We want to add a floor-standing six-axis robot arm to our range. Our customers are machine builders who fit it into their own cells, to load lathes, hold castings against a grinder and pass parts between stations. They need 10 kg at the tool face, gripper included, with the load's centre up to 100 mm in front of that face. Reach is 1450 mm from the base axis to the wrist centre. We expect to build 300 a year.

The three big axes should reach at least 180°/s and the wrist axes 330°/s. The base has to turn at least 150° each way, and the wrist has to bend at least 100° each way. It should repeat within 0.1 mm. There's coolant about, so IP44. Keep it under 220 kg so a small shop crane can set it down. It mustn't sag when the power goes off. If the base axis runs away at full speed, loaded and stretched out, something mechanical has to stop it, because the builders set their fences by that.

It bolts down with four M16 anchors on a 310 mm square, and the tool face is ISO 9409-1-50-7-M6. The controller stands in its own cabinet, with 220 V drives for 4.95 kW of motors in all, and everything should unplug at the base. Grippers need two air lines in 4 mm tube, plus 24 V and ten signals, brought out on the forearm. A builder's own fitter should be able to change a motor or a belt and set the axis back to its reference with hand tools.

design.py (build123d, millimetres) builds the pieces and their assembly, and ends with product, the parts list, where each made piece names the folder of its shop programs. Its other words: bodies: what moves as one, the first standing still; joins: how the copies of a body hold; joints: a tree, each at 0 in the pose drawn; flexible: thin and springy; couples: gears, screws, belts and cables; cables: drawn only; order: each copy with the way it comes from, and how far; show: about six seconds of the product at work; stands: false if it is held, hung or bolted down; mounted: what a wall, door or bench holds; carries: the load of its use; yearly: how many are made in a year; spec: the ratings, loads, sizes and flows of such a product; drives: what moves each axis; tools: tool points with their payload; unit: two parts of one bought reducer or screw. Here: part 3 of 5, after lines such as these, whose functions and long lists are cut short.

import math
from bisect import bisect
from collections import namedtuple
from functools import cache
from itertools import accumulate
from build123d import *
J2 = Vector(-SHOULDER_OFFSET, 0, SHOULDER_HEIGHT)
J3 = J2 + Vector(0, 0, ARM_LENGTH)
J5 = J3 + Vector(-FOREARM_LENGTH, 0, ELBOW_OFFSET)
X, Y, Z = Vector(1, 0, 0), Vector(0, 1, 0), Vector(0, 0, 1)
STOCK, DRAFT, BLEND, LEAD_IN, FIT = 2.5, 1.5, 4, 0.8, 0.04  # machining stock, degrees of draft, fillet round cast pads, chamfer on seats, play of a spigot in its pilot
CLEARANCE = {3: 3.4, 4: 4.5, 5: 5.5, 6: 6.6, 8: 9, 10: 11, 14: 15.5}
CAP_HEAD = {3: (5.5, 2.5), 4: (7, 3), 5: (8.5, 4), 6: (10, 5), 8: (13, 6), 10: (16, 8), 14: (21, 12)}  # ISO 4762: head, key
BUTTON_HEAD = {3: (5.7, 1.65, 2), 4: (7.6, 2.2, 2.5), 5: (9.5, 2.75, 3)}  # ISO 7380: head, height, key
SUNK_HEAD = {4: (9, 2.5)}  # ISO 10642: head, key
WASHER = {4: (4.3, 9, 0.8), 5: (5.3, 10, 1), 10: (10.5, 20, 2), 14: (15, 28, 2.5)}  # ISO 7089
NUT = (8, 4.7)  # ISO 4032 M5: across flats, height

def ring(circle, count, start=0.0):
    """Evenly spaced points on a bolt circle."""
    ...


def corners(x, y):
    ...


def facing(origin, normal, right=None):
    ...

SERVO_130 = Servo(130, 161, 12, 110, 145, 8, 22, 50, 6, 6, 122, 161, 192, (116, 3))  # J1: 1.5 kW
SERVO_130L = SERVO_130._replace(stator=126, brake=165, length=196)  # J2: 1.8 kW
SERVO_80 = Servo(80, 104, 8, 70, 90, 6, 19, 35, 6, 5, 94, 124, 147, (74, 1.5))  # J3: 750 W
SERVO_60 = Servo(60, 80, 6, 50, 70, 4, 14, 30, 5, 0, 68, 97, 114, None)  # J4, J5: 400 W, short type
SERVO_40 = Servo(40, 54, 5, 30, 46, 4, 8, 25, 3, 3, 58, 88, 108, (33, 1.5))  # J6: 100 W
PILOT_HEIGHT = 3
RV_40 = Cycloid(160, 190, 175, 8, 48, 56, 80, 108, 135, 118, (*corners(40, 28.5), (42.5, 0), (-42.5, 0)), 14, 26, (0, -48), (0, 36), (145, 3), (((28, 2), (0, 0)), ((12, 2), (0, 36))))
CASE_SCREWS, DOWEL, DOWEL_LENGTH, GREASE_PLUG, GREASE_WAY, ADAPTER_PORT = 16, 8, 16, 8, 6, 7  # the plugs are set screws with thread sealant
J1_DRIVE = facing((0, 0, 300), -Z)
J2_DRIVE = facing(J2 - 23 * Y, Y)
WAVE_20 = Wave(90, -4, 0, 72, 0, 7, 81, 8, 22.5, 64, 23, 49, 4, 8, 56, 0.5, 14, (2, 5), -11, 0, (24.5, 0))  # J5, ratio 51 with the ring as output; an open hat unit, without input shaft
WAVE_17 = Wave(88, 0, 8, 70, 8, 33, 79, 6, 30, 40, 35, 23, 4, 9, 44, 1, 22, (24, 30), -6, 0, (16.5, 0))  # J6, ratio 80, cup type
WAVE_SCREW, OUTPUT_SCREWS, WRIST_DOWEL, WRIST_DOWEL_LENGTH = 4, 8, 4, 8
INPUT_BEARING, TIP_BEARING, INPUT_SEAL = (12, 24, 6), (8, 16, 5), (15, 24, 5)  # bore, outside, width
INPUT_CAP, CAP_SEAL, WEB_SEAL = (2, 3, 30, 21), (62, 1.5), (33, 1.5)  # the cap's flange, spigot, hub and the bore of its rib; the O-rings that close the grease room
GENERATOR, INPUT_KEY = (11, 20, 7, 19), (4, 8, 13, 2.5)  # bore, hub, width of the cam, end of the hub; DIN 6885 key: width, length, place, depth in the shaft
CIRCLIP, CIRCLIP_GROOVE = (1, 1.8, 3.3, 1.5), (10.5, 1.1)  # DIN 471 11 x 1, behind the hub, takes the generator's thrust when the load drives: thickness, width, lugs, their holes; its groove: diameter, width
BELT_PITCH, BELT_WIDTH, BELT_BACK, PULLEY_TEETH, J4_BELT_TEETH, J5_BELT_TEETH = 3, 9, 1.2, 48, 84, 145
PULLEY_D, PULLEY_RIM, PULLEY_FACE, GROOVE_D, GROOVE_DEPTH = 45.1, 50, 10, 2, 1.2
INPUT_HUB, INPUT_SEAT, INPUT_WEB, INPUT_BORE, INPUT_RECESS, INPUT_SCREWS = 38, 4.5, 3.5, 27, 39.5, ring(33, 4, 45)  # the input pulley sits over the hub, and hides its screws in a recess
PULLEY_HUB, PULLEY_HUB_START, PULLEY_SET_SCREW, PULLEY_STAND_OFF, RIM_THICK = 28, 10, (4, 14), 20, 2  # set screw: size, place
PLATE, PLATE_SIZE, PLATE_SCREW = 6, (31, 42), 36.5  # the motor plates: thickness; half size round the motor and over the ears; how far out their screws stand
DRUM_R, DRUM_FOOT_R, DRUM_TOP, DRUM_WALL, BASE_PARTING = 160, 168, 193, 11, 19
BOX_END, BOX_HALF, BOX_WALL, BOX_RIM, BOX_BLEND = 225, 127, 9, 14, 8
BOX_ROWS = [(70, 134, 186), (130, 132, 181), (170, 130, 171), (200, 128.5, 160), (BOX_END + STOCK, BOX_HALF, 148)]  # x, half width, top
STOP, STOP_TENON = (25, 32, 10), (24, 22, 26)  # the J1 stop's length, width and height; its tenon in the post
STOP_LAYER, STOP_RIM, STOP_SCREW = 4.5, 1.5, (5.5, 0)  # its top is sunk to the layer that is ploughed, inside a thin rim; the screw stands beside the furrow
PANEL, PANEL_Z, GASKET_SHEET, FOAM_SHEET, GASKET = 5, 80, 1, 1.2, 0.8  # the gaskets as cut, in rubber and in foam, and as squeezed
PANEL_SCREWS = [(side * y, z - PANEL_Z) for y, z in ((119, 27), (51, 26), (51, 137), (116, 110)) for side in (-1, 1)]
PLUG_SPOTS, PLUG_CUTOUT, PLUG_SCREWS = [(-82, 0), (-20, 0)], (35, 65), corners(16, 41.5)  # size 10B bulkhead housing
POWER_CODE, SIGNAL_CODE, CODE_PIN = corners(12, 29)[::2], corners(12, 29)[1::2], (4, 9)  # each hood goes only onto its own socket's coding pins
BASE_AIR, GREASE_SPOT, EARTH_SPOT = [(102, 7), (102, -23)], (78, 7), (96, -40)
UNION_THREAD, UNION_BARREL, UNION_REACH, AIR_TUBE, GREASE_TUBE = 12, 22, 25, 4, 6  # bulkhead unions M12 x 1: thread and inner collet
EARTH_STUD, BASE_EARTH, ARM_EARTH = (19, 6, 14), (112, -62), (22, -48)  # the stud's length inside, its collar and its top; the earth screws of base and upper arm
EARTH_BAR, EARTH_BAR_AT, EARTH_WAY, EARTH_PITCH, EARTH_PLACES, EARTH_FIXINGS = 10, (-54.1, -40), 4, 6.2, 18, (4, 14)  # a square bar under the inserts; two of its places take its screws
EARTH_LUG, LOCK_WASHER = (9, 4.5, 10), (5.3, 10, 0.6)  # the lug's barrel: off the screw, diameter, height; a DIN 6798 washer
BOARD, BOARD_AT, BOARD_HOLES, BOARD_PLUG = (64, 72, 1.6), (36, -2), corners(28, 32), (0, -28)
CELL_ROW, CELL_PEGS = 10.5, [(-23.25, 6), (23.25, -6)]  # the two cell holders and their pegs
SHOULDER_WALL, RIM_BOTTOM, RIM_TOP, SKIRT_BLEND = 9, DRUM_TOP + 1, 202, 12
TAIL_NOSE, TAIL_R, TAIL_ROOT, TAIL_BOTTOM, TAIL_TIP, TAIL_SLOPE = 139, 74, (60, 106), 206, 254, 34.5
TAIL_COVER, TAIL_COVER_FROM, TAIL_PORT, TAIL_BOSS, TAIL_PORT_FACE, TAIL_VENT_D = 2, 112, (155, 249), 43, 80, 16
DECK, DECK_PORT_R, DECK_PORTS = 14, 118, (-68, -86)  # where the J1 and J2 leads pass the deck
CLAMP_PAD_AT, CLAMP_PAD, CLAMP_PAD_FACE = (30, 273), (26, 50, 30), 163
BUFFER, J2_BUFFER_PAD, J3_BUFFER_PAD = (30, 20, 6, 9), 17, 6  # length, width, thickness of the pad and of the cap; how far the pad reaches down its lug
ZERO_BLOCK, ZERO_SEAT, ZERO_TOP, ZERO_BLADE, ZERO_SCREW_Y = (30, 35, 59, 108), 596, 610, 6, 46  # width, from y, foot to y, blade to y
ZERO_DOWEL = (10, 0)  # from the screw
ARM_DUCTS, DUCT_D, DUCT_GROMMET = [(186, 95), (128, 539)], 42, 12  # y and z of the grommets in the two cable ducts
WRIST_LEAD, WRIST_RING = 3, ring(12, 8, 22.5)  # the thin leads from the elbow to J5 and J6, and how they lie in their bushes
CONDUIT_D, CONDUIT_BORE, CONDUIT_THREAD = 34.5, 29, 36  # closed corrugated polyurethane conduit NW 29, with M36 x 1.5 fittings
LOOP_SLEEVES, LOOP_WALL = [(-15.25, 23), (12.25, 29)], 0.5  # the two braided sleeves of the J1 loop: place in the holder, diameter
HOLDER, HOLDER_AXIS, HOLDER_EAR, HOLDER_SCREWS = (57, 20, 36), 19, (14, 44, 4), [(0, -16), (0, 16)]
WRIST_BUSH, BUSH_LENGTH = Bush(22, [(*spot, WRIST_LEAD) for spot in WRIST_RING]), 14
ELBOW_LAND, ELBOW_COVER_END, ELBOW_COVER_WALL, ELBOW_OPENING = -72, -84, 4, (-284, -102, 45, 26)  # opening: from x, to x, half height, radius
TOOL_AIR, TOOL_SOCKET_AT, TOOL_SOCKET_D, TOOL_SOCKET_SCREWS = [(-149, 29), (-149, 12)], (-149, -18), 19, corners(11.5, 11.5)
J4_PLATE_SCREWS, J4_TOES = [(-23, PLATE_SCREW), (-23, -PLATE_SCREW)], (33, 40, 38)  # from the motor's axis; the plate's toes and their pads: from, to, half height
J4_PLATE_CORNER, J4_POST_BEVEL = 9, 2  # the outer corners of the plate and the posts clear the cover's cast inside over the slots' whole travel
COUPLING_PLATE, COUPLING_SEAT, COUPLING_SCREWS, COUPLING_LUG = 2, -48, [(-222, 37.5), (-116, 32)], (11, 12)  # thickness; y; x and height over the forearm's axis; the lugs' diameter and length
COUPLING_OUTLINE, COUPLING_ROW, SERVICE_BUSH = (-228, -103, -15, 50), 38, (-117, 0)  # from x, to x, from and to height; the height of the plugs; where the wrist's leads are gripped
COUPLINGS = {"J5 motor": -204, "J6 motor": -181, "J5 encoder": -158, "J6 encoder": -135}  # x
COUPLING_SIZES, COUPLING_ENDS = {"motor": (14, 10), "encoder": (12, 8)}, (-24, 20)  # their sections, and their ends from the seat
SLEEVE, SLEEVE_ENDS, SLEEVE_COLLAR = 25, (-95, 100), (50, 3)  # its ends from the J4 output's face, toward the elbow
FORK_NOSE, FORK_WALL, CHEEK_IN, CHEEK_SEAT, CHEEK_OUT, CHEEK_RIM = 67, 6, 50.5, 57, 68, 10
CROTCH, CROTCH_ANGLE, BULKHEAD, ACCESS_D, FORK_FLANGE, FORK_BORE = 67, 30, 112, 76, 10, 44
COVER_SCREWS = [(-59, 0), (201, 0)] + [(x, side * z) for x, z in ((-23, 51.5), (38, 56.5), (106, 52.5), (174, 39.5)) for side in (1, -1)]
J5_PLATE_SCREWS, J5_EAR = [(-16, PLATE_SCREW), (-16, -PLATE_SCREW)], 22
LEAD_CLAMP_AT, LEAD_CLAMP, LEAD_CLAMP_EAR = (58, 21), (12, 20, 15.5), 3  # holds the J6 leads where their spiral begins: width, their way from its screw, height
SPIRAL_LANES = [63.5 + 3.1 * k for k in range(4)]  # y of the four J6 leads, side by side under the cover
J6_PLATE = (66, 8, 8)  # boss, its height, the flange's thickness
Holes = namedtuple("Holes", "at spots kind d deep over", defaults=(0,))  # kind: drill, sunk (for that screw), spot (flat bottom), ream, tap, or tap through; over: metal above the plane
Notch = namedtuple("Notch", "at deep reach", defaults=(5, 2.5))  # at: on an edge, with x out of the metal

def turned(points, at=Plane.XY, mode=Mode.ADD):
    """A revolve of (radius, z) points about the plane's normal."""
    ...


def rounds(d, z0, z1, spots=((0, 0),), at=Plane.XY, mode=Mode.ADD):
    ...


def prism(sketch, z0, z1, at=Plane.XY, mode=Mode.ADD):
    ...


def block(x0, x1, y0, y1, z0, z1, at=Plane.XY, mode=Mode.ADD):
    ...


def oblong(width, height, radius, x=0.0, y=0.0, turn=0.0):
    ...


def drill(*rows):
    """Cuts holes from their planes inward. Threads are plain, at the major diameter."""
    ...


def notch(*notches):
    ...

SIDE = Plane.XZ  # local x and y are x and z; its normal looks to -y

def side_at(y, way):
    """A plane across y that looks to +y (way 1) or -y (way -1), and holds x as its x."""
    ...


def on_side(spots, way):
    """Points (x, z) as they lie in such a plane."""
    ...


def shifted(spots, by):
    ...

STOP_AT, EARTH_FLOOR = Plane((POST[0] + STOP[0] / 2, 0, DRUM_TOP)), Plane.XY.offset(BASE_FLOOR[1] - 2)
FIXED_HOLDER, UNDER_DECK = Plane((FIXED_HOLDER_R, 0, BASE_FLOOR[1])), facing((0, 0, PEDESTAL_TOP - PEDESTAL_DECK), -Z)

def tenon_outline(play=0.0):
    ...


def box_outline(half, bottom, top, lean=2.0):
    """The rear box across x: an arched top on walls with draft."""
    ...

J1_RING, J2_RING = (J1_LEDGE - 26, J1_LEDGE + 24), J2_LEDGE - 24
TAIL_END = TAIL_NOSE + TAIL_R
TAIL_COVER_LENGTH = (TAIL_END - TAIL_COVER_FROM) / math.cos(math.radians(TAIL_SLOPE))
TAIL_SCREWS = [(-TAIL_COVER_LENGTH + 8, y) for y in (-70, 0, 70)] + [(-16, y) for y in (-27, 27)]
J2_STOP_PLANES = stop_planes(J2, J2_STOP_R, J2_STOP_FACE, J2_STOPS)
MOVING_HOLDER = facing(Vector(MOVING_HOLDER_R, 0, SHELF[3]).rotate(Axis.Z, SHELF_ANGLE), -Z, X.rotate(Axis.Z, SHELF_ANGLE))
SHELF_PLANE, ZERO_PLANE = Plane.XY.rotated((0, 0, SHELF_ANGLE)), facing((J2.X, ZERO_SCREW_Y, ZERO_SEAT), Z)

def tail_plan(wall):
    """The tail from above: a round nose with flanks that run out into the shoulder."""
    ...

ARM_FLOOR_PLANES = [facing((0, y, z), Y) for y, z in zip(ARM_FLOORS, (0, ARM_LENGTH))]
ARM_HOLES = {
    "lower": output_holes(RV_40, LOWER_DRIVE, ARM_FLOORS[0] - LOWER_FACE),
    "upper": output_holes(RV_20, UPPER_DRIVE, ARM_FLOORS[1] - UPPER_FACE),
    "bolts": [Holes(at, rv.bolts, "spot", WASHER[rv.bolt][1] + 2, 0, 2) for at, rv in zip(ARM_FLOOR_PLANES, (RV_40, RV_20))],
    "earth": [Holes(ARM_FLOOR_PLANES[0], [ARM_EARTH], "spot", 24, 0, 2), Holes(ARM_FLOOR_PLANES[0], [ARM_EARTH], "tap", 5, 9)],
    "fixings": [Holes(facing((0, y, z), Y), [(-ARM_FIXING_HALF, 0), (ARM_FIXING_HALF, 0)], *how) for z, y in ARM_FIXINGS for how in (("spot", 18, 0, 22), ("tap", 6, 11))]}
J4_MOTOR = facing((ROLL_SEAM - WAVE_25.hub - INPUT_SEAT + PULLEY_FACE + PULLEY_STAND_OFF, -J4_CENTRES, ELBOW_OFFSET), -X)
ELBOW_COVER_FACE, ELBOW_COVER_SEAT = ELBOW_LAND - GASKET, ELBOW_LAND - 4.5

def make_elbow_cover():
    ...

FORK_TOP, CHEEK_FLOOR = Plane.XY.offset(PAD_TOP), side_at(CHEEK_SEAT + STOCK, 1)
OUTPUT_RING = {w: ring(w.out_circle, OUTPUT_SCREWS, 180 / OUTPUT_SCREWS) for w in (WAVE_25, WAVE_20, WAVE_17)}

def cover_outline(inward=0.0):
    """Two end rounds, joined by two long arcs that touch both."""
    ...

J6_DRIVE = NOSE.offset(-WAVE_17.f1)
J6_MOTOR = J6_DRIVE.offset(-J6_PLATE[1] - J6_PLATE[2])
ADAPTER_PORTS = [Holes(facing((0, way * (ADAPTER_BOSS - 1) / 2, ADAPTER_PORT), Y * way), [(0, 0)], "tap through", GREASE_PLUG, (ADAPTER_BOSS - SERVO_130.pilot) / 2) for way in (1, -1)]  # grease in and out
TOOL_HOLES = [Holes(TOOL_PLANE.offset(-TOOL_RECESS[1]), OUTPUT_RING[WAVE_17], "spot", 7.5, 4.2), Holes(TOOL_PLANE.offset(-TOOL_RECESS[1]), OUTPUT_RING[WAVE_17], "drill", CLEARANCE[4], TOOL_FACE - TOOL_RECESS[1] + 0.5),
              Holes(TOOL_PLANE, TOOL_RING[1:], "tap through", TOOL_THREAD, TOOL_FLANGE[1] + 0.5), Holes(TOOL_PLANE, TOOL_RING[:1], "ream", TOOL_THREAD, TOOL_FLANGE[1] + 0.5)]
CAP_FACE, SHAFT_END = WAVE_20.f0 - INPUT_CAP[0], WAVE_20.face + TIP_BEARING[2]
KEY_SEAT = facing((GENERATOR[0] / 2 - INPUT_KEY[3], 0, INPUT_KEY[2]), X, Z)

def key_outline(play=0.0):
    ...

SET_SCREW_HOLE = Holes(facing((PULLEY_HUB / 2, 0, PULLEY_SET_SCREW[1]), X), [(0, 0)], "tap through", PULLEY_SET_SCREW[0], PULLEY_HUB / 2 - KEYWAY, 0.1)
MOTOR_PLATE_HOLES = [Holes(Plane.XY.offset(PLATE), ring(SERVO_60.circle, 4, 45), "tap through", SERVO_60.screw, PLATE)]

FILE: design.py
TENSION_SLOTS, MOTOR_PILOT, PLATE_SCREWS = {"J4": 7.5, "J5": 8.5}, SERVO_60.pilot + 0.2, {"J4": J4_PLATE_SCREWS, "J5": J5_PLATE_SCREWS}


@cache
def motor_plate_outline(joint):
    """A square for the motor, with ears for the two slots in which the belt is tensioned."""
    (size, ears), (_, tip, half) = PLATE_SIZE, J4_TOES
    with BuildSketch() as outline:
        if joint == "J4":
            Rectangle(2 * size, 2 * ears)
            fillet(outline.vertices().group_by(Axis.X)[0], J4_PLATE_CORNER)
            fillet(outline.vertices().group_by(Axis.X)[-1], 5)
            with Locations((tip / 2, 0)), GridLocations(0, half + size, 1, 2):
                RectangleRounded(tip, half - size, 2)
        else:
            RectangleRounded(2 * size, 2 * size, 5)
            with Locations((J5_PLATE_SCREWS[0][0], 0)):
                RectangleRounded(J5_EAR, 2 * ears, 4)
        Circle(MOTOR_PILOT / 2, mode=Mode.SUBTRACT)
        with Locations(*PLATE_SCREWS[joint]):
            SlotOverall(TENSION_SLOTS[joint], CLEARANCE[4], mode=Mode.SUBTRACT)
    return outline.sketch


def make_plate(outline, thick, holes=()):
    with BuildPart() as plate:
        extrude(outline, thick, dir=Z)
        drill(*holes)
    return plate.part


def make_j4_motor_plate():
    return make_plate(motor_plate_outline("J4"), PLATE, MOTOR_PLATE_HOLES)


def make_j5_motor_plate():
    return make_plate(motor_plate_outline("J5"), PLATE, MOTOR_PLATE_HOLES)


def coupling_plate_outline():
    """A strip over the J4 motor for the four plugs, and a tab behind it for the bush."""
    x0, x1, low, high = COUPLING_OUTLINE
    with BuildSketch() as outline:
        with Locations((x0, low)):
            Rectangle(x1 - x0, high - low, align=(Align.MIN, Align.MIN))
        with Locations((J4_MOTOR.origin.X + SERVO_60.length + 1.5, PLATE_SIZE[0] - 0.5)):
            Rectangle(x1 - x0, high - low, align=(Align.MAX, Align.MAX), mode=Mode.SUBTRACT)
        corner = outline.vertices().sort_by_distance((x1, high))
        fillet(corner[0], ELBOW_OPENING[3])
        fillet(outline.vertices().group_by(Axis.Y)[0] + outline.vertices().group_by(Axis.X)[0], 3)
        for name, x in COUPLINGS.items():
            with Locations((x, COUPLING_ROW)):
                Rectangle(*(side + 0.3 for side in COUPLING_SIZES[name.split()[1]]), mode=Mode.SUBTRACT)
        with Locations(SERVICE_BUSH):
            Circle(WRIST_BUSH.d / 2, mode=Mode.SUBTRACT)
        with Locations(*COUPLING_SCREWS):
            Circle(CLEARANCE[4] / 2, mode=Mode.SUBTRACT)
    return outline.sketch


def make_coupling_plate():
    return make_plate(coupling_plate_outline(), COUPLING_PLATE)


EARTH_ROW = [((k - (EARTH_PLACES - 1) / 2) * EARTH_PITCH, 0) for k in range(EARTH_PLACES)]
EARTH_SCREWS, EARTH_WAYS = [EARTH_ROW[k] for k in EARTH_FIXINGS], [spot for k, spot in enumerate(EARTH_ROW) if k not in EARTH_FIXINGS]

PLUG_SCREW_SPOTS, BOARD_SPOTS, STANDOFF = [p for spot in PLUG_SPOTS for p in shifted(PLUG_SCREWS, spot)], shifted(BOARD_HOLES, BOARD_AT), (4.2, 12)
PANEL_HOLES = [Holes(Plane.XY.offset(PANEL), spots, kind, d, PANEL) for spots, kind, d in ((PLUG_SCREW_SPOTS + shifted(EARTH_SCREWS, EARTH_BAR_AT), "tap through", 4), (BASE_AIR + [GREASE_SPOT], "tap through", UNION_THREAD), ([EARTH_SPOT], "tap through", 5), (BOARD_SPOTS, "drill", STANDOFF[0]))]


def panel_outline(gasket):
    with BuildSketch() as outline:
        add(box_outline(BOX_HALF, BASE_PARTING - PANEL_Z, BOX_ROWS[-1][2] - PANEL_Z))
        with Locations(*PANEL_SCREWS):
            Circle(CLEARANCE[5] / 2, mode=Mode.SUBTRACT)
        if gasket:
            add(box_outline(BOX_HALF - BOX_RIM, BASE_PARTING + BOX_RIM - PANEL_Z, BOX_ROWS[-1][2] - BOX_RIM - PANEL_Z), mode=Mode.SUBTRACT)
        else:
            with Locations(*PLUG_SPOTS):
                RectangleRounded(*PLUG_CUTOUT, 2, mode=Mode.SUBTRACT)
    return outline.sketch


def make_connector_plate():
    return make_plate(panel_outline(False), PANEL, PANEL_HOLES)


def make_connector_gasket():
    return make_plate(panel_outline(True), GASKET_SHEET)


def tail_cover_outline(gasket):
    """The tail's plan, stretched onto its slope."""
    stretch, nose = 1 / math.cos(math.radians(TAIL_SLOPE)), (TAIL_COVER + GASKET) * math.tan(math.radians(TAIL_SLOPE))

    def on_slope(wall, start):
        with BuildSketch() as plan:
            add(tail_plan(wall).transform_geometry(Matrix([[stretch, 0, 0, nose - TAIL_END * stretch], [0, 1, 0, 0], [0, 0, 1, 0], [0, 0, 0, 1]])))
            with Locations((start - TAIL_COVER_LENGTH, 0)):
                Rectangle(200, 300, align=(Align.MAX, Align.CENTER), mode=Mode.SUBTRACT)
        return plan.sketch

    with BuildSketch() as outline:
        add(on_slope(0.5, 0.5))
        with Locations(*TAIL_SCREWS):
            Circle(CLEARANCE[4] / 2, mode=Mode.SUBTRACT)
        if gasket:
            add(on_slope(SHOULDER_WALL + 4, 15), mode=Mode.SUBTRACT)
    return outline.sketch


def make_tail_cover():
    return make_plate(tail_cover_outline(False), TAIL_COVER)


def make_tail_gasket():
    return make_plate(tail_cover_outline(True), FOAM_SHEET)


def fork_gasket_outline():
    with BuildSketch() as outline:
        add(cover_outline())
        add(cover_outline(CHEEK_RIM + 0.5), mode=Mode.SUBTRACT)
        with Locations(*COVER_SCREWS):
            Circle(CLEARANCE[4] / 2, mode=Mode.SUBTRACT)
    return outline.sketch


def make_fork_gasket():
    return make_plate(fork_gasket_outline(), GASKET_SHEET)


def elbow_gasket_outline():
    """The cover's joint face, laid flat."""
    return -SIDE.offset(-ELBOW_COVER_FACE).to_local_coords(make_elbow_cover().faces().sort_by(Axis.Y)[-1])


def make_elbow_gasket():
    return make_plate(elbow_gasket_outline(), GASKET_SHEET)


ZERO_HEIGHT = ZERO_TOP - ZERO_SEAT
ZERO_HOLES = [Holes(Plane.XY.offset(ZERO_HEIGHT), [(0, 0)], "spot", 11, 6.5), Holes(Plane.XY.offset(ZERO_HEIGHT), [(0, 0)], "drill", CLEARANCE[6], ZERO_HEIGHT)]
ZERO_DOWEL_HOLE, ZERO_NOTCH = Holes(facing((0, 0, 0), -Z), [ZERO_DOWEL], "ream", WRIST_DOWEL, WRIST_DOWEL_LENGTH / 2 + 1), Notch(facing((0, ZERO_BLOCK[3] - ZERO_SCREW_Y, ZERO_HEIGHT), Z, Y), 3.5, 5)


def zero_block_outline():
    width, start, _, end = ZERO_BLOCK
    return oblong(width, end - start, 3, 0, (start + end) / 2 - ZERO_SCREW_Y)


def make_zero_block():
    """J2 stands at zero when the notch in the arm's lug lines up with the one in its blade."""
    with BuildPart() as zero:
        extrude(zero_block_outline(), ZERO_HEIGHT)
        block(-20, 20, ZERO_BLOCK[2] - ZERO_SCREW_Y, 100, 0, ZERO_HEIGHT - ZERO_BLADE, mode=Mode.SUBTRACT)
        drill(*ZERO_HOLES, ZERO_DOWEL_HOLE)
        notch(ZERO_NOTCH)
    return zero.part


STOP_PLAY, STOP_REACH = 0.1, STOP_TENON[2] - 0.5
STOP_HOLES = [Holes(Plane.XY.offset(STOP_LAYER), [STOP_SCREW], *how) for how in (("spot", 9.5, STOP_LAYER + 4.5), ("drill", CLEARANCE[5], STOP_LAYER + STOP_REACH))]


def stop_outline(inward=0.0):
    return oblong(STOP[0] - 2 * inward, STOP[1] - 2 * inward, 3 + inward / 3)


def make_j1_stop():
    """A crush block: the shoulder's tongue ploughs a furrow 17 x 3.5 through the soft aluminium at about 28 kN, and in 23 takes the 630 J of the stretched arm and the rotor at full speed.
    
    The screw only keeps the block in; the block is changed after a crash."""
    with BuildPart() as stop:
        prism(stop_outline(), 0, STOP[2])
        prism(stop_outline(STOP_RIM), STOP_LAYER, STOP[2], mode=Mode.SUBTRACT)
        prism(tenon_outline(STOP_PLAY), -STOP_REACH, 0)
        chamfer(stop.faces().sort_by(Axis.Z)[0].edges(), 0.5)
        drill(*STOP_HOLES)
    return stop.part


BUFFER_HOLES = [Holes(Plane.XY.offset(BUFFER[3]), [(0, 0)], *how) for how in (("spot", 11, 6), ("drill", CLEARANCE[6], BUFFER[3]))]


def make_buffer(reach):
    """A polyurethane cap, 95 Shore A, whose pad lies on the struck face of a stop lug; the lug behind it takes the force."""
    length, width, pad, cap = BUFFER
    face = lambda z: (length / 2 - pad + (STOCK - z) * math.tan(math.radians(DRAFT)), z)
    with BuildPart() as buffer:
        for high in (cap, -reach):
            extrude(oblong(length, width, 3), high, taper=1)
        prism(Face(Wire.make_polygon([face(0), (-length, 0), (-length, -reach), face(-reach)])), -width, width, SIDE, Mode.SUBTRACT)
        drill(*BUFFER_HOLES)
    return buffer.part


def make_j2_buffer():
    return make_buffer(J2_BUFFER_PAD)


def make_j3_buffer():
    return make_buffer(J3_BUFFER_PAD)


def make_battery_board():
    with BuildPart() as board:
        block(-BOARD[0] / 2, BOARD[0] / 2, -BOARD[1] / 2, BOARD[1] / 2, 0, BOARD[2])
        rounds(3.2, 0, BOARD[2], BOARD_HOLES, mode=Mode.SUBTRACT)
        rounds(2.6, 0, BOARD[2], shifted(CELL_PEGS, (0, CELL_ROW)) + shifted(CELL_PEGS, (0, -CELL_ROW)), mode=Mode.SUBTRACT)
    return board.part


# ================================================================ Bought units, to their catalogue sizes


def seal_groove(size, z, way, gap=0.0, spot=(0, 0)):
    """A face groove for an O-ring (bore, cord) that squeezes it by a fifth; way: the side that the face looks to."""
    r, cord = sum(size) / 2, size[1]
    deep = z - way * (0.8 * cord - gap)
    turned([(r - 0.68 * cord, z), (r + 0.68 * cord, z), (r + 0.68 * cord, deep), (r - 0.68 * cord, deep)], Plane((*spot, 0)), Mode.SUBTRACT)


def servo_section(m, more=0):
    """A square frame with its corners relieved for the screws."""
    relief = m.circle / math.sqrt(8) - CAP_HEAD[m.screw][0] / 2 - 1 - more
    with BuildSketch() as frame:
        Rectangle(m.frame, m.frame)
        with Locations(*corners(relief + 15, relief + 15)):
            RectangleRounded(30, 30, CAP_HEAD[m.screw][0] / 2 + 1, mode=Mode.SUBTRACT)
    return frame.sketch


def power_socket(m):
    """From x, to x, half width, from z, to z."""
    return (m.frame / 2 - 10, m.frame / 2 + (7 if m.frame == SERVO_130.frame else 10), min(m.frame / 5, 15), -m.stator - 2, -min(m.brake - 2, m.stator + 22))


def encoder_socket(m):
    reach = 52 if m.frame == SERVO_130.frame else m.frame / 2 + (7 if m is SERVO_80 else 10)
    return (reach - 20, reach, min(m.frame / 6, 12), -m.brake - 3, -m.length + 1)


SOCKET_BARREL = 10


def socket_barrel(x, z, d):
    """A round socket of the J2 motor, with its locking ring."""
    at = facing((x, 0, z), X)
    rounds(d - 3, 0, SOCKET_BARREL, at=at)
    rounds(d, SOCKET_BARREL / 2, SOCKET_BARREL - 1, at=at)


@cache
def make_servo_stator(m):
    with BuildPart() as stator:
        with BuildSketch(Plane.XY.offset(-m.flange)):
            Rectangle(m.frame, m.frame)
            Circle(m.corner / 2, mode=Mode.INTERSECT)
        extrude(amount=m.flange)
        rounds(m.pilot - FIT, 0, PILOT_HEIGHT)
        if m.frame == SERVO_130.frame:
            with BuildSketch(Plane.XY.offset(-m.stator)):
                Circle(m.frame / 2 - 7)
                with PolarLocations(m.frame / 2 - 5, 4):
                    with GridLocations(0, 7, 1, 3):
                        Rectangle(10, 3.5)
                with PolarLocations(m.frame / 2 - 2, 4, 45):
                    with Locations((-3, 15), (-3, -15)):
                        RectangleRounded(22, 11, 3)
            extrude(amount=m.stator - m.flange)
            with Locations(Plane.XY.offset(-m.stator)), PolarLocations(m.frame / 2 - 2, 4, 45), Locations((2, 15), (2, -15)):  # the sunk tie bolts
                Cylinder(2.5, 8, mode=Mode.SUBTRACT)
        else:
            prism(servo_section(m), -m.stator, -m.flange)
        rounds(CLEARANCE[m.screw], -m.flange, 0, ring(m.circle, 4, 45), mode=Mode.SUBTRACT)
        rounds(m.shaft + 0.04, -m.stator, PILOT_HEIGHT, mode=Mode.SUBTRACT)
        rounds(m.frame / 2 + 1, 8 - m.stator, -m.flange - 6, mode=Mode.SUBTRACT)
        if m.seal:
            seal_groove(m.seal, 0, 1)
    return stator.part


@cache
def make_servo_brake(m):
    with BuildPart() as brake:
        if m.frame == SERVO_130.frame:
            rounds(m.frame - 8, -m.brake, -m.stator)
            with BuildSketch(Plane.XY.offset(-m.brake)):
                Circle(m.frame / 2 - 1.5)
                for start in (9, 99, 189, 279):  # four groups of cooling slots
                    with PolarLocations(m.frame / 2 - 1.5, 13, start + 45, 72, endpoint=True):
                        Rectangle(4.6, 3.2, mode=Mode.SUBTRACT)
            extrude(amount=22)
        else:
            prism(servo_section(m), 4 - m.brake, -m.stator)
            prism(servo_section(m, m.frame / 16), -m.brake, -m.stator)
        x0, x1, half, z0, z1 = power_socket(m)
        prism(oblong(x1 - x0, 2 * half, 4, (x0 + x1) / 2, 0), z1, z0)
        if m is SERVO_130L:
            socket_barrel(x1, (z0 + z1) / 2, z0 - z1)
        rounds(m.shaft + 0.2, -m.brake, -m.stator, mode=Mode.SUBTRACT)
    return brake.part


@cache
def make_servo_encoder(m):
    with BuildPart() as encoder:
        if m.frame == SERVO_130.frame:
            rounds(76, -m.length, -m.brake)
            fillet(encoder.faces().sort_by(Axis.Z)[0].edges(), 3)
            rounds(86, -m.brake - 7, -m.brake)
            rounds(12, -m.brake - 7, -m.brake, ring(90, 4, 45))
            rounds(3.4, -m.brake - 7, -m.brake - 3, ring(92, 4, 45), mode=Mode.SUBTRACT)
        else:
            prism(servo_section(m, m.frame / 40), 1 - m.length, -m.brake)
            rounds(m.frame * 0.72, -m.length, -m.brake)
        x0, x1, half, z0, z1 = encoder_socket(m)
        prism(oblong(x1 - x0, 2 * half, 3, (x0 + x1) / 2, 0), z1, z0)
        if m is SERVO_130L:
            socket_barrel(x1, (z0 + z1) / 2, 2 * half - 4)
    return encoder.part


def key_top(m):
    return m.shaft / 2 + 0.4 * m.key


@cache
def make_servo_rotor(m):
    with BuildPart() as rotor:
        rounds(m.shaft - 0.02, 1 - m.brake, m.reach)
        chamfer(rotor.faces().sort_by(Axis.Z)[-1].edges(), 0.5)
        rounds(m.frame / 2, 8.2 - m.stator, -m.flange - 6.2)
        block(0, key_top(m), 0.01 - m.key / 2, m.key / 2 - 0.01, 11, m.reach - 2)
        if m.tip_screw:
            rounds(m.tip_screw, m.reach - 3 * m.tip_screw, m.reach, mode=Mode.SUBTRACT)
    return rotor.part


def keyed_bore(m, z0, z1):
    rounds(m.shaft, z0, z1, mode=Mode.SUBTRACT)
    block(0, key_top(m) + 0.3, -m.key / 2, m.key / 2, z0, z1, mode=Mode.SUBTRACT)


PINION_D, PINION_TOP = 20, 15  # over its teeth; its end above the case's seat


@cache
def make_cycloid_case(rv):
    with BuildPart() as case:
        body, flange = (rv.body - FIT) / 2, (rv.flange - FIT) / 2
        turned([(0, rv.back), (body - 0.5, rv.back), (body, rv.back + 0.5), (body, rv.seat), (flange - 0.5, rv.seat), (flange, rv.seat + 0.5), (flange, rv.top), (body - 1, rv.top), (body - 1, rv.front - 1), (body - 2, rv.front), (0, rv.front)])
        rounds(rv.carrier + 0.04, rv.back, rv.front, mode=Mode.SUBTRACT)
        rounds(rv.carrier + 12.1, rv.top - 0.05, rv.top + 16.05, mode=Mode.SUBTRACT)  # the main bearings
        rounds(CLEARANCE[rv.screw], rv.seat, rv.top, ring(rv.circle, CASE_SCREWS, 180 / CASE_SCREWS), mode=Mode.SUBTRACT)
        seal_groove(rv.back_seal, rv.back, -1, 0.2)
    return case.part


@cache
def make_cycloid_carrier(rv):
    planet, back = (rv.carrier - PINION_D - 3) / 2, rv.seat + PINION_TOP + 1
    planets = [(0, way * (PINION_D + 1 + planet) / 2) for way in (1, -1)]
    with BuildPart() as carrier:
        rounds(rv.carrier - FIT, back, rv.face)
        chamfer(carrier.faces().sort_by(Axis.Z)[-1].edges(), 0.5)
        rounds(rv.carrier + 12, rv.top, rv.top + 16)
        rounds(planet, rv.seat + 4, back - 2, planets)  # the spur gears on the eccentric shafts
        rounds(14, rv.seat + 2, back, planets)
        rounds(PINION_D + 2, back, rv.face, mode=Mode.SUBTRACT)
        rounds(GREASE_WAY, back, rv.face, [rv.port], mode=Mode.SUBTRACT)
        rounds(rv.bolt, rv.face - rv.deep, rv.face, rv.bolts, mode=Mode.SUBTRACT)
        rounds(DOWEL, rv.face - DOWEL_LENGTH / 2, rv.face, [rv.dowel], mode=Mode.SUBTRACT)
        for size, spot in rv.face_seals:  # these keep the grease from the bolt holes
            seal_groove(size, rv.face, 1, spot=spot)
    return carrier.part


@cache
def make_cycloid_pinion(rv, m):
    with BuildPart() as pinion:
        rounds(m.shaft + 14, 8, m.reach + 6)
        rounds(PINION_D, m.reach, rv.seat + PINION_TOP)
        keyed_bore(m, 8, m.reach)
        rounds(CLEARANCE[m.tip_screw], 8, rv.seat + PINION_TOP, mode=Mode.SUBTRACT)
    return pinion.part


J6_SEAL = (52, 1.5)


def wave_cup(w):
    """The bore of the flexspline."""
    return w.neck - 3


@cache
def make_wave_housing(w):
    top = max(w.f1, w.b1)
    with BuildPart() as housing:
        rounds(w.flange - FIT, w.f0, w.f1)
        rounds(w.body - FIT, w.b0, w.b1)
        if w is WAVE_20:
            rounds(wave_cup(w), w.f0, top, mode=Mode.SUBTRACT)
            seal_groove(CAP_SEAL, w.f0, -1)
        rounds(w.neck + 0.04, w.cup - 0.5 - (w is WAVE_17), top, mode=Mode.SUBTRACT)
        rounds(w.neck + 8.1, w.collar[0] - 0.05, w.collar[1] + 0.05, mode=Mode.SUBTRACT)  # the crossed-roller bearing
        rounds(INPUT_HUB + 0.04, min(w.hub, w.b0), top, mode=Mode.SUBTRACT)
        rounds(CLEARANCE[WAVE_SCREW], w.f0, w.f1, ring(w.circle, w.screws, w.start), mode=Mode.SUBTRACT)
        if w is WAVE_17:
            rounds(5.5, top, top + 2.5, ring(w.body - 7, 16))  # the heads of the bearing's own screws
            rounds(3.4, 2, w.f1, ring(w.circle, w.screws, w.start - 15) + ring(w.circle, w.screws, w.start + 15), mode=Mode.SUBTRACT)
            seal_groove(J6_SEAL, 0, -1)
    return housing.part


@cache
def make_wave_output(w):
    with BuildPart() as output:
        rounds(w.output - FIT, max(w.f1, w.b1) + 0.3, w.face)
        chamfer(output.faces().sort_by(Axis.Z)[-1].edges(), 0.4)
        rounds(w.neck - FIT, w.cup, max(w.f1, w.b1) + 0.4)
        rounds(w.neck + 8, *w.collar)
        rounds(wave_cup(w), w.cup, w.web, mode=Mode.SUBTRACT)
        rounds(w.out_screw, w.face - w.out_deep, w.face, OUTPUT_RING[w], mode=Mode.SUBTRACT)
        rounds(WRIST_DOWEL, w.face - WRIST_DOWEL_LENGTH / 2, w.face, [w.dowel], mode=Mode.SUBTRACT)
        if w is WAVE_20:
            rounds(GENERATOR[1] + 4, w.web, w.face, mode=Mode.SUBTRACT)
            seal_groove(WEB_SEAL, w.face, 1)
        if w.bore:
            rounds(INPUT_HUB + 0.04, w.web, w.face, mode=Mode.SUBTRACT)
            rounds(SLEEVE_COLLAR[0], w.face - SLEEVE_COLLAR[1], w.face, mode=Mode.SUBTRACT)
    return output.part


@cache
def make_wave_generator(w):
    start, width = (INPUT_BEARING[2] + 0.5, GENERATOR[2]) if w is WAVE_20 else (w.cup, 8)
    with BuildPart() as generator:
        rounds(wave_cup(w) - 0.2, start, start + width)
        if w is WAVE_17:
            shaft_end = SERVO_40.reach - J6_PLATE[1] - J6_PLATE[2]
            rounds(18, w.hub, shaft_end + 2)
            keyed_bore(SERVO_40, w.hub, shaft_end)
            rounds(CLEARANCE[3], w.hub, shaft_end + 2, mode=Mode.SUBTRACT)
        elif w is WAVE_20:
            hole, hub, _, end = GENERATOR
            rounds(hub, start, end)
            rounds(INPUT_BEARING[0] + 4, INPUT_BEARING[2], start)  # bears on the bearing's inner ring
            rounds(hole, 0, end, mode=Mode.SUBTRACT)
            block(0, KEY_SEAT.origin.X + INPUT_KEY[0] + 0.3, -INPUT_KEY[0] / 2, INPUT_KEY[0] / 2, 0, end, mode=Mode.SUBTRACT)
        else:
            rounds(INPUT_HUB - FIT, w.hub, w.face - 6)
            rounds(3, w.hub, w.hub + 8, INPUT_SCREWS, mode=Mode.SUBTRACT)
            rounds(w.bore, w.hub, w.face, mode=Mode.SUBTRACT)
    return generator.part


def make_belt(centres):  # drawn without its teeth
    with BuildPart() as belt:
        with BuildSketch():
            with Locations((centres / 2, 0)):
                SlotCenterToCenter(centres, PULLEY_D + 2 * BELT_BACK)
                SlotCenterToCenter(centres, PULLEY_D, mode=Mode.SUBTRACT)
        extrude(amount=BELT_WIDTH)
    return belt.part


def make_ring(inner, outer, height):
    with BuildPart() as part:
        rounds(outer, 0, height)
        rounds(inner, 0, height, mode=Mode.SUBTRACT)
    return part.part


def make_bearing_inner(size):
    hole, outside, width = size
    with BuildPart() as inner:
        add(make_ring(hole, hole + 0.3 * (outside - hole), width))
        with Locations((0, 0, width / 2)):
            Torus((hole + outside) / 4, (outside - hole) / 7.5)  # the row of balls
    return inner.part


def make_bearing_outer(size):
    hole, outside, width = size
    with BuildPart() as outer:
        add(make_ring(outside - 0.3 * (outside - hole), outside, width))
        with Locations((0, 0, width / 2)):
            Torus((hole + outside) / 4, (outside - hole) / 7.5 + 0.02, mode=Mode.SUBTRACT)
    return outer.part


def make_lip_seal():
    shaft, outside, width = INPUT_SEAL
    with BuildPart() as seal_ring:
        turned([(shaft / 2 + 1, 0), (outside / 2 + 0.1, 0), (outside / 2 + 0.1, width), (outside / 2 - 1.2, width), (outside / 2 - 1.2, 1.2), (shaft / 2 + 1.8, 1.2), (shaft / 2 + 1.8, width - 0.5), (shaft / 2 + 0.6, width - 0.5), (shaft / 2 - 0.15, width - 1.5)])
    return seal_ring.part


def make_key():
    return make_plate(key_outline(0.02), INPUT_KEY[0])


def make_circlip():  # as it sits in its groove
    (thick, width, lug, eye), r = CIRCLIP, CIRCLIP_GROOVE[0] / 2
    eyes = [ring(2 * r + lug, 1, way * 18)[0] for way in (1, -1)]
    with BuildPart() as circlip:
        rounds(2 * (r + width), 0, thick)
        rounds(lug - 0.2, 0, thick, eyes)
        rounds(2 * r, 0, thick, mode=Mode.SUBTRACT)
        rounds(eye, 0, thick, eyes, mode=Mode.SUBTRACT)
        block(0, r + lug, -thick / 2, thick / 2, 0, thick, mode=Mode.SUBTRACT)
    return circlip.part


def make_o_ring(size):
    with BuildPart() as o_ring:
        Torus(sum(size) / 2, size[1] / 2)
    return o_ring.part


def hexagon(across, z0, z1, mode=Mode.ADD):
    with BuildSketch(mode=Mode.PRIVATE) as flats:
        RegularPolygon(across / 2, 6, major_radius=False)
    prism(flats.sketch, z0, z1, mode=mode)


def make_screw(standard, d, length):
    with BuildPart() as screw:
        r, tip = d / 2, min(0.12 * d, 0.6)
        shank = [(0, -length), (r - tip, -length), (r, tip - length), (r, 0)]
        if standard == "ISO4762":
            (head, key), high = CAP_HEAD[d], d
            turned(shank + [(head / 2, 0), (head / 2, 0.9 * d), (head / 2 - 0.09 * d, d), (0, d)])
        elif standard == "ISO7380":
            head, high, key = BUTTON_HEAD[d]
            turned(shank + [(head / 2, 0), (head / 2, 0.15 * high), (0.45 * head, 0.4 * high), (0.33 * head, 0.78 * high), (0.2 * head, high), (0, high)])
        elif standard == "ISO10642":
            (head, key), high = SUNK_HEAD[d], 0
            turned(shank[:-1] + [(r, r - head / 2), (head / 2, 0), (0, 0)])
        else:
            key, high = d / 2, 0
            turned(shank + [(0, 0)])
        hexagon(key, high - 0.55 * (high or min(d, length)), high, Mode.SUBTRACT)
    return screw.part


def make_dowel(d, length):
    with BuildPart() as dowel:
        rounds(d, 0, length)
        chamfer(dowel.edges().filter_by(GeomType.CIRCLE), d / 10)
    return dowel.part


SOCKET_FLANGE, SOCKET_HEIGHT, INSERT_DEPTH = 5, 24, 20


def make_bulkhead_socket(code):
    """Size 10B housing with its insert, two coding pins and two locking levers."""
    with BuildPart() as socket:
        prism(oblong(43, 93, 3), 0, SOCKET_FLANGE)
        prism(oblong(43, 72, 4), 0, SOCKET_HEIGHT)
        prism(oblong(PLUG_CUTOUT[0] - 1, PLUG_CUTOUT[1] - 1, 2), -INSERT_DEPTH, 0)
        for way in (1, -1):
            lever = Face(Wire.make_polygon([(way * y, z) for y, z in ((12, 9), (24, 7), (44, 12), (58, 9), (58, 12), (46, 20), (36, 30), (26, 42), (14, 40), (12, 32), (20, 30), (20, 22), (12, 18))]))
            for x in (21.5, -23.5):
                prism(lever, x, x + 2, Plane.YZ)
            prism(Face(Wire.make_polygon([(way * y, z) for y, z in ((48, 14), (49, 16), (60, 10), (59, 8.5))])), -23.5, 23.5, Plane.YZ)  # its handle
            rounds(9, -25, 25, [(way * 17, 13)], Plane.YZ)  # its pivot
        rounds(CODE_PIN[0], SOCKET_HEIGHT, SOCKET_HEIGHT + CODE_PIN[1], code)
        rounds(CLEARANCE[4], 0, SOCKET_FLANGE, PLUG_SCREWS, mode=Mode.SUBTRACT)
    return socket.part


def make_socket_gasket():
    with BuildPart() as gasket:
        prism(oblong(43, 93, 3), 0, GASKET_SHEET)
        prism(oblong(*PLUG_CUTOUT, 2), 0, GASKET_SHEET, mode=Mode.SUBTRACT)
        rounds(CLEARANCE[4], 0, GASKET_SHEET, PLUG_SCREWS, mode=Mode.SUBTRACT)
    return gasket.part


def make_plug_hood(code):
    with BuildPart() as hood:
        prism(oblong(41.5, 70.5, 5), 0, 49)
        fillet(hood.faces().sort_by(Axis.Z)[-1].edges(), 3)
        prism(oblong(43, 72, 5), 0, 32)
        turned([(0, 49), (13.4, 49), (13.4, 84), (12, 88), (8, 88), (8, 75), (0, 75)])
        for z0, z1 in ((61, 66), (76, 84)):  # the gland's body and its cap nut
            hexagon(27, z0, z1)
        rounds(5, -24.5, 24.5, [(-16, 4.4), (16, 4.4)], Plane.YZ)  # the levers hook over these studs
        rounds(CODE_PIN[0] + 0.2, 0, CODE_PIN[1] + 1, code, mode=Mode.SUBTRACT)
    return hood.part


def make_union(tube, blanked=False):
    """A push-in bulkhead union: a collet with its seal at each end, and a stop for the tube behind it."""
    with BuildPart() as union:
        rounds(UNION_THREAD, -UNION_BARREL, 0)
        hexagon(14, 0, 9)
        rounds(12, 9, 13)
        rounds(tube + 4, -UNION_REACH, -UNION_BARREL)
        rounds(tube, -UNION_REACH, 13 - UNION_REACH, mode=Mode.SUBTRACT)
        rounds(tube - 1.5, -UNION_REACH, 0, mode=Mode.SUBTRACT)
        if not blanked:
            rounds(tube, 0, 13, mode=Mode.SUBTRACT)
    return union.part


GREASE_FITTING = (7, 15)  # length of the thread, height


def make_grease_fitting():
    with BuildPart() as fitting:
        rounds(GREASE_PLUG, -GREASE_FITTING[0], 0)
        hexagon(12, 0, GREASE_FITTING[1] - 3)
        rounds(GREASE_TUBE + 4, 0, GREASE_FITTING[1])
        rounds(GREASE_TUBE, 2, GREASE_FITTING[1], mode=Mode.SUBTRACT)
        rounds(GREASE_TUBE - 1.5, -GREASE_FITTING[0], 2, mode=Mode.SUBTRACT)
    return fitting.part


def make_earth_stud():
    with BuildPart() as stud:
        rounds(5, -EARTH_STUD[0], EARTH_STUD[2])
        hexagon(13, 0, EARTH_STUD[1])
    return stud.part


def make_earth_lug():
    with BuildPart() as lug:
        (offset, d, high), thick = EARTH_LUG, WASHER[5][2]
        add(make_ring(*WASHER[5]))
        block(-d / 2, d / 2, 4, offset, 0, thick)
        rounds(d, 0, high, [(0, offset)])
    return lug.part


def make_lock_washer():  # drawn without its teeth
    return make_ring(*LOCK_WASHER)


def make_nut():
    with BuildPart() as nut:
        across, high = NUT
        hexagon(across, 0, high)
        turned([(2.5, 0), (across / 2, 0), (across / 2 + 1, 0.8), (across / 2 + 1, high - 0.8), (across / 2, high), (2.5, high)], mode=Mode.INTERSECT)
    return nut.part


def make_tool_socket():
    with BuildPart() as socket:
        prism(oblong(30, 30, 3), 0, 2)
        rounds(25, 2, 9)
        rounds(TOOL_SOCKET_D - 1, -14, 0)
        rounds(7, -18, -14)
        rounds(CLEARANCE[3], 0, 2, TOOL_SOCKET_SCREWS, mode=Mode.SUBTRACT)
    return socket.part


def make_conduit_fitting():
    hole, thread, seat = CONDUIT_BORE / 2, CONDUIT_THREAD / 2, CONDUIT_D / 2
    with BuildPart() as fitting:
        turned([(hole + 1, -14), (thread, -14), (thread, 0), (25, 0), (25, 8), (23, 8), (23, 11), (25, 11), (25, 32), (23, 34), (seat + 1, 34), (seat, 32), (seat, 4), (hole, 4), (hole, -12)])
    return fitting.part


def make_tail_gland():  # its head stands 12 high, to seal on the conduit
    hole, thread, seat = CONDUIT_BORE / 2, CONDUIT_THREAD / 2, CONDUIT_D / 2
    with BuildPart() as gland:
        turned([(hole + 1, -14), (thread, -14), (thread, 0), (20, 0), (20, 11), (19, 12), (seat + 0.5, 12), (seat, 11), (seat, 2), (hole, 2), (hole, -12)])
    return gland.part


def make_breather():
    with BuildPart() as breather:
        rounds(TAIL_VENT_D, -8, 0)
        hexagon(8, -5, 0, Mode.SUBTRACT)
    return breather.part


def make_lead_bush(size):
    with BuildPart() as bush:
        rounds(size.d + 0.8, 0, BUSH_LENGTH)
        for x, y, d in size.holes:
            rounds(d, 0, BUSH_LENGTH, [(x, y)], mode=Mode.SUBTRACT)
    return bush.part


def make_duct_grommet():
    return make_ring(CONDUIT_D, DUCT_D + 0.8, DUCT_GROMMET)


def make_lead_clamp():
    (width, offset, high), floor = LEAD_CLAMP, CHEEK_FLOOR.origin.Y
    with BuildPart() as clamp:
        prism(oblong(width, width + offset, 2, 0, -offset / 2), 0, LEAD_CLAMP_EAR)
        prism(oblong(width, width, 2, 0, -offset), 0, high)
        rounds(CLEARANCE[4], 0, LEAD_CLAMP_EAR, mode=Mode.SUBTRACT)
        rounds(WRIST_LEAD, -width, width, [(-offset, y - floor) for y in SPIRAL_LANES], Plane.YZ, Mode.SUBTRACT)
    return clamp.part


def make_sealing_cap():  # closes the way to the J4 screws
    with BuildPart() as cap:
        turned([(0, 0), (ACCESS_D / 2 + 1, 0), (ACCESS_D / 2 + 1, 7), (ACCESS_D / 2 - 4, 7), (ACCESS_D / 2 - 4, 2), (0, 2)])
    return cap.part


def make_coupling(kind):
    """A socket with its plug in. It snaps into the plate, between a flange and two sprung ears"""
    (width, high), (inner, outer) = COUPLING_SIZES[kind], COUPLING_ENDS
    with BuildPart() as coupling:
        prism(oblong(width, high, 1), inner, outer)
        prism(oblong(width + 4, high, 1), COUPLING_PLATE, COUPLING_PLATE + 1.5)
        for way in (1, -1):
            block(way * (width / 2 - 1.8), way * (width / 2 - 1), -high, high, -12, COUPLING_PLATE - 0.5, mode=Mode.SUBTRACT)
            prism(Face(Wire.make_polygon([(way * width / 2, -4), (way * (width / 2 + 0.65), -0.1), (way * width / 2, -0.1)])), -2.5, 2.5, SIDE)
    return coupling.part


def make_earth_bar():  # a set screw clamps each way from below
    with BuildPart() as earth_bar:
        block(-EARTH_PLACES * EARTH_PITCH / 2, EARTH_PLACES * EARTH_PITCH / 2, -EARTH_BAR / 2, EARTH_BAR / 2, 0, EARTH_BAR)
        rounds(CLEARANCE[4], 0, EARTH_BAR, EARTH_SCREWS, mode=Mode.SUBTRACT)
        rounds(EARTH_WAY, 1, EARTH_BAR, EARTH_WAYS, mode=Mode.SUBTRACT)
    return earth_bar.part


def make_conduit_holder():
    with BuildPart() as holder:
        prism(oblong(HOLDER[0], HOLDER[1], 3), 0, HOLDER[2])
        prism(oblong(HOLDER_EAR[0], HOLDER_EAR[1], 5), 0, HOLDER_EAR[2])
        for offset, d in LOOP_SLEEVES:
            rounds(d, -HOLDER[1], HOLDER[1], [(offset, HOLDER_AXIS)], SIDE, Mode.SUBTRACT)
        rounds(CLEARANCE[5], 0, HOLDER_EAR[2], HOLDER_SCREWS, mode=Mode.SUBTRACT)
    return holder.part


# ================================================================ Where each copy sits, on which body, and the order of assembly

PLACES, BODIES, JOINS, SCREWS = {}, {}, [], {}
ARM_AT, ELBOW_AT, WRIST_AT = Location(J2), Location(J3), Location(J5)


def moved(place, plane):
    return Plane(place * plane.location)


def turned_by(plane, angle):
    return Plane(plane.origin, x_dir=plane.x_dir.rotate(Axis((0, 0, 0), plane.z_dir), angle), z_dir=plane.z_dir)


def flipped(plane):
    return Plane(plane.origin, x_dir=plane.x_dir, z_dir=-plane.z_dir)


def fit(name, body, at, spots=((0, 0),)):
    """Places copies of a piece on a plane, and gives their names."""
    places = PLACES.setdefault(name, [])
    names = [f"{name}-{len(places) + k + 1}" for k in range(len(spots))]
    places += [at.location * Pos(*spot) for spot in spots]
    BODIES.setdefault(body, []).extend(names)
    return names


def put(names, way=None, travel=40):
    return {"put": names, **({"from": [round(v, 6) for v in way], "travel": travel} if way is not None else {})}


def screwed(body, d, length, at, spots=((0, 0),), standard="ISO4762", washers=False):
    """Screws whose heads bear on the plane, and stand on the side that it looks to."""
    name = f"{dict(ISO4762='Screw', ISO7380='Button screw', ISO10642='Countersunk screw', ISO4026='Set screw')[standard]} M{d}x{length}"
    SCREWS[name] = (standard, d, length)
    steps = [put(fit(f"Washer M{d}", body, at, spots), at.z_dir, 10)] if washers else []
    return steps + [put(fit(name, body, at.offset(WASHER[d][2] * washers if washers else 0), spots), at.z_dir, length + 5)]

def earthed(body, length, at, spot):
    """An earth lead's lug on bare metal, under a screw of its own."""
    on_lug = at.offset(WASHER[5][2])
    steps = [put(fit(name, body, plane, [spot]), at.z_dir, 10) for name, plane in (("Earth lug", at), ("Lock washer", on_lug))]
    return steps + screwed(body, 5, length, on_lug.offset(LOCK_WASHER[2]), [spot])


def seal(size, body, at, gap=0.0, spot=(0, 0)):
    """An O-ring in its groove in a face that looks along the plane's normal."""
    return put(fit("O-ring {:g}x{:g}".format(*size), body, at.offset(gap - 0.4 * size[1]), [spot]), at.z_dir, 10)


def gasket(name, body, at, sheet=GASKET_SHEET):
    return put(fit(name, body, at.offset((GASKET - sheet) / 2)), at.z_dir)


def stacked(body, at, *layers):
    """Pieces on a stud, one on the other: name, thickness, turn."""
    heights = [0, *accumulate(thick for _, thick, _ in layers)]
    return [put(fit(name, body, turned_by(at.offset(z), turn)), at.z_dir, 20) for (name, _, turn), z in zip(layers, heights)]


def buffers(name, body, planes):
    return [step for at in planes for step in (put(fit(name, body, at), at.z_dir, 25), *screwed(body, 6, 12, moved(at.location, under(BUFFER_HOLES[0]))))]


def holder(body, at):
    return [put(fit("Conduit holder", body, at), at.z_dir, 200), *screwed(body, 5, 12, at.offset(HOLDER_EAR[2]), HOLDER_SCREWS, "ISO7380")]


def aside(name, steps, way, travel):
    return [{"group": name, "steps": steps}, put(["@" + name], way, travel)]


def under(holes):
    """The plane on which the heads lie in counterbores."""
    return holes.at.offset(-holes.deep)


SERVOS = {"J1": "Servo 1500 W", "J2": "Servo 1800 W", "J3": "Servo 750 W", "J4": "Servo 400 W", "J5": "Servo 400 W", "J6": "Servo 100 W"}
SERVO_SIZES = {"Servo 1500 W": SERVO_130, "Servo 1800 W": SERVO_130L, "Servo 750 W": SERVO_80, "Servo 400 W": SERVO_60, "Servo 100 W": SERVO_40}
MOTOR_ON = {"J1": "shoulder", "J2": "shoulder", "J3": "elbow", "J4": "elbow", "J5": "fork", "J6": "wrist"}
MOTOR_AT, MOTOR, GEAR_IN, GEAR_OUT = {}, {}, {}, {}


def servo(joint, body, at):
    name, m = SERVOS[joint], SERVO_SIZES[SERVOS[joint]]
    parts = [fit(f"{name} {part}", f"{joint} rotor" if part == "rotor" else body, at)[0] for part in ("stator", "rotor", "brake", "encoder")]
    MOTOR_AT[joint], MOTOR[joint] = at, parts[:2]
    return [put(parts)] + ([seal(m.seal, body, at)] if m.seal else [])


def servo_screws(joint, body, length):
    m = SERVO_SIZES[SERVOS[joint]]
    return screwed(body, m.screw, length, flipped(MOTOR_AT[joint].offset(-m.flange)), ring(m.circle, 4, 45))


def cycloid(joint, name, rv, at, case_body, carrier_body):
    """The reducer with its O-rings and the dowel that clocks the link, then the screws of its case."""
    parts = fit(name + " case", case_body, at) + fit(name + " carrier", carrier_body, at)
    dowel = fit("Dowel", carrier_body, at.offset(rv.face - DOWEL_LENGTH / 2), [rv.dowel])
    JOINS.append([dowel[0], parts[1], "press"])
    GEAR_OUT[joint] = parts[1:]
    steps = [put(parts), seal(rv.back_seal, case_body, flipped(at.offset(rv.back)), 0.2), *(seal(size, carrier_body, at.offset(rv.face), spot=spot) for size, spot in rv.face_seals), put(dowel, at.z_dir, 20)]
    return aside(joint + " reducer", steps, at.z_dir, 130) + screwed(case_body, rv.screw, 55 if rv is RV_40 else 30, at.offset(rv.top), ring(rv.circle, CASE_SCREWS, 180 / CASE_SCREWS))


def pinion(joint, name, rv, length):
    at = MOTOR_AT[joint]
    GEAR_IN[joint] = fit(name + " pinion", joint + " rotor", at)
    return [put(GEAR_IN[joint], at.z_dir, 60), *screwed(joint + " rotor", SERVO_SIZES[SERVOS[joint]].tip_screw, length, at.offset(rv.seat + PINION_TOP))]


def small_dowel(body, at, spot, host):
    """A dowel that stands half out of a face, into which it is pressed."""
    JOINS.append([(dowel := fit("Small dowel", body, at.offset(-WRIST_DOWEL_LENGTH / 2), [spot]))[0], host, "press"])
    return put(dowel, at.z_dir, 10)


def wave(joint, name, w, at, fixed, output, generator):
    """The reducer, and the dowel that clocks the link on its output."""
    parts = fit(name + " housing", fixed, at) + fit(name + " output", output, at) + (fit(name + " generator", generator, at) if generator else [])
    GEAR_OUT[joint], GEAR_IN[joint] = parts[1:2], parts[2:] or GEAR_IN[joint]
    return [put(parts), small_dowel(output, at.offset(w.face), w.dowel, parts[1])]


def input_pulley(joint, w, at):
    face = flipped(at.offset(w.hub))
    return [put(fit("Input pulley", joint + " input", face.offset(-INPUT_SEAT)), face.z_dir, 15), *screwed(joint + " input", 3, 8, face.offset(INPUT_WEB), INPUT_SCREWS, "ISO7380")]


def ball_bearing(name, at, inner, outer):
    return fit(name + " inner ring", inner, at) + fit(name + " outer ring", outer, at)


def j5_input(at):
    """The input shaft, built up in its cap on the bench."""
    cap, shaft, GEAR_IN["J5"] = (fit(name, body, at) for name, body in (("Bearing cap", "fork"), ("J5 input shaft", "J5 input"), ("Strain wave 20 generator", "J5 input")))
    near, tip = ball_bearing("Input bearing", at, "J5 input", "fork"), ball_bearing("Tip bearing", at.offset(WAVE_20.face), "J5 input", "wrist")
    circlip = fit("Circlip", "J5 input", at.offset(GENERATOR[3]))
    JOINS.extend([[circlip[0], shaft[0], "snap"], [near[1], cap[0], "press"], *([part, shaft[0], "press"] for part in (near[0], GEAR_IN["J5"][0], tip[0]))])
    steps = [put(cap), put(near, at.z_dir, 15), pressed("Lip seal", "fork", at.offset(CAP_FACE), cap[0], -at.z_dir), put(shaft, -at.z_dir, 45)]
    steps += [put(fit("Key", "J5 input", moved(at.location, KEY_SEAT)), at.x_dir, 10), put(GEAR_IN["J5"], at.z_dir, 30), put(circlip, at.z_dir, 15), put(tip, at.z_dir, 10)]
    return steps + input_pulley("J5", WAVE_20, at)


def belt_motor(joint, body, plate_at, turn=0):
    """A motor on the plate that tensions its belt, with its pulley."""
    at = turned_by(plate_at, turn)
    steps = servo(joint, body, at) + [put(fit(joint + " motor plate", body, plate_at), at.z_dir, 60)] + servo_screws(joint, body, 12)
    pulley, rim = fit("Motor pulley", joint + " rotor", at), fit("Pulley rim", joint + " rotor", at.offset(PULLEY_STAND_OFF - RIM_THICK))
    JOINS.append([rim[0], pulley[0], "press"])
    steps += aside(joint + " pulley", [put(pulley), put(rim, -at.z_dir, 15)], at.z_dir, 30)
    return steps + screwed(joint + " rotor", PULLEY_SET_SCREW[0], 5, moved(at.location, SET_SCREW_HOLE.at), standard="ISO4026")


def belt(joint, body, plate_at, toward):
    """The belt, and the screws that clamp the motor's plate when it is taut."""
    at = facing(plate_at.offset(PULLEY_STAND_OFF + (PULLEY_FACE - BELT_WIDTH) / 2).origin, plate_at.z_dir, toward)
    return screwed(body, 4, 14, plate_at.offset(PLATE), PLATE_SCREWS[joint], washers=True) + [{"put": fit(joint + " belt", body, at), "in_place": "wound"}]


def pressed(name, body, at, host, way, travel=25):
    JOINS.append([(names := fit(name, body, at))[0], host, "press"])
    return put(names, way, travel)


def adapter(at):
    steps = [put(fit("Motor adapter", "shoulder", at))]
    for port in ADAPTER_PORTS:
        steps += screwed("shoulder", GREASE_PLUG, 8, moved(at.location, port.at).offset(-0.5), standard="ISO4026")
    return steps


def deck_port(angle):
    return turned_by(Plane(Vector(DECK_PORT_R, 0, J1_RING[1] - DECK).rotate(Axis.Z, angle)), angle)


def base_and_shoulder():
    order = [put(fit("Base", "base", Plane.XY)), *holder("base", FIXED_HOLDER), *earthed("base", 10, EARTH_FLOOR, BASE_EARTH)]
    order += [put(fit("J1 stop", "base", STOP_AT), Z), *screwed("base", 5, 30, moved(STOP_AT.location, under(STOP_HOLES[0])), [STOP_SCREW])]
    turret = [put(fit("Shoulder", "shoulder", Plane.XY)), *(pressed("Lead bush", "shoulder", deck_port(angle), "Shoulder-1", -Z, 100) for angle in DECK_PORTS)]
    # The J1 motor is screwed to its adapter on the bench, and the two go up into the shoulder ahead of the reducer
    j1_motor = aside("J1 motor", servo("J1", "shoulder", turned_by(J1_DRIVE, 180)) + pinion("J1", "Reducer 40E", RV_40, 35), Z, 80)
    turret += aside("J1 drive", adapter(J1_DRIVE) + j1_motor + servo_screws("J1", "shoulder", 25), -Z, 310)
    turret += cycloid("J1", "Reducer 40E", RV_40, J1_DRIVE, "shoulder", "base") + holder("shoulder", MOVING_HOLDER)
    order += aside("turret", turret, Z, 60) + screwed("base", 14, 40, UNDER_DECK, RV_40.bolts, washers=True) + [put(fit("Grease fitting", "base", UNDER_DECK, [RV_40.port]), -Z, 20)]
    j2_motor = turned_by(J2_DRIVE, 45)
    order += aside("J2 adapter", adapter(j2_motor), Y, 170) + cycloid("J2", "Reducer 40E", RV_40, J2_DRIVE, "shoulder", "arm")
    order += aside("J2 motor", servo("J2", "shoulder", j2_motor) + pinion("J2", "Reducer 40E", RV_40, 35), -Y, 240) + servo_screws("J2", "shoulder", 25)
    order += buffers("J2 buffer", "shoulder", J2_STOP_PLANES) + screwed("shoulder", 8, 8, side_at(CLAMP_PAD_FACE - 1, 1), on_side([CLAMP_PAD_AT], 1), "ISO4026")
    order += [small_dowel("shoulder", ZERO_PLANE, ZERO_DOWEL, "Shoulder-1"), put(fit("Zero block", "shoulder", ZERO_PLANE), Z), *screwed("shoulder", 6, 16, ZERO_PLANE.offset(under(ZERO_HOLES[0]).origin.Z))]
    return order + [put(fit(name, "shoulder", facing((TAIL_PORT[0], y, TAIL_PORT[1]), way)), way, 20) for name, y, way in (("Tail gland", TAIL_PORT_FACE, Y), ("Breather", -TAIL_R + 4, -Y))]


def upper_arm():
    floor = moved(ARM_AT, ARM_FLOOR_PLANES[0])
    order = [put(fit("Upper arm", "arm", Plane(ARM_AT)), Y, 100), *screwed("arm", 14, 40, floor, RV_40.bolts, washers=True), *screwed("arm", 8, 8, floor.offset(1), [RV_40.port], "ISO4026")]
    order += earthed("arm", 8, floor, ARM_EARTH)
    order += [pressed("Duct grommet", "arm", Plane(J2 + (0, y, z - DUCT_GROMMET / 2)), "Upper arm-1", way) for (y, z), way in zip(ARM_DUCTS, (-Z, Z))]
    for holes in ARM_HOLES["fixings"][1::2]:
        order += screwed("arm", 6, 8, moved(ARM_AT, holes.at), holes.spots)
    return order


def wrist():
    motor, drive = moved(WRIST_AT, J6_MOTOR), moved(WRIST_AT, J6_DRIVE)
    steps = servo("J6", "wrist", motor) + [put(fit("J6 adapter", "wrist", motor), -Z)] + servo_screws("J6", "wrist", 12)
    generator = GEAR_IN["J6"] = fit("Strain wave 17 generator", "J6 rotor", drive)
    steps += [put(generator, -Z, 30), *screwed("J6 rotor", 3, 8, motor.offset(SERVO_40.reach + 2))]
    order = aside("J6 motor", steps, -Z, 150)
    order += aside("J6 reducer", [*wave("J6", "Strain wave 17", WAVE_17, drive, "wrist", "flange", None), seal(J6_SEAL, "wrist", flipped(drive))], -Z, 40)
    order += screwed("wrist", WAVE_SCREW, 25, drive.offset(WAVE_17.f1), ring(WAVE_17.circle, WAVE_17.screws, WAVE_17.start))
    flange = drive.offset(WAVE_17.face)
    return order + [put(fit("Tool flange", "flange", flange), -Z), *screwed("flange", 4, 10, moved(flange.location, under(TOOL_HOLES[0])), OUTPUT_RING[WAVE_17])]
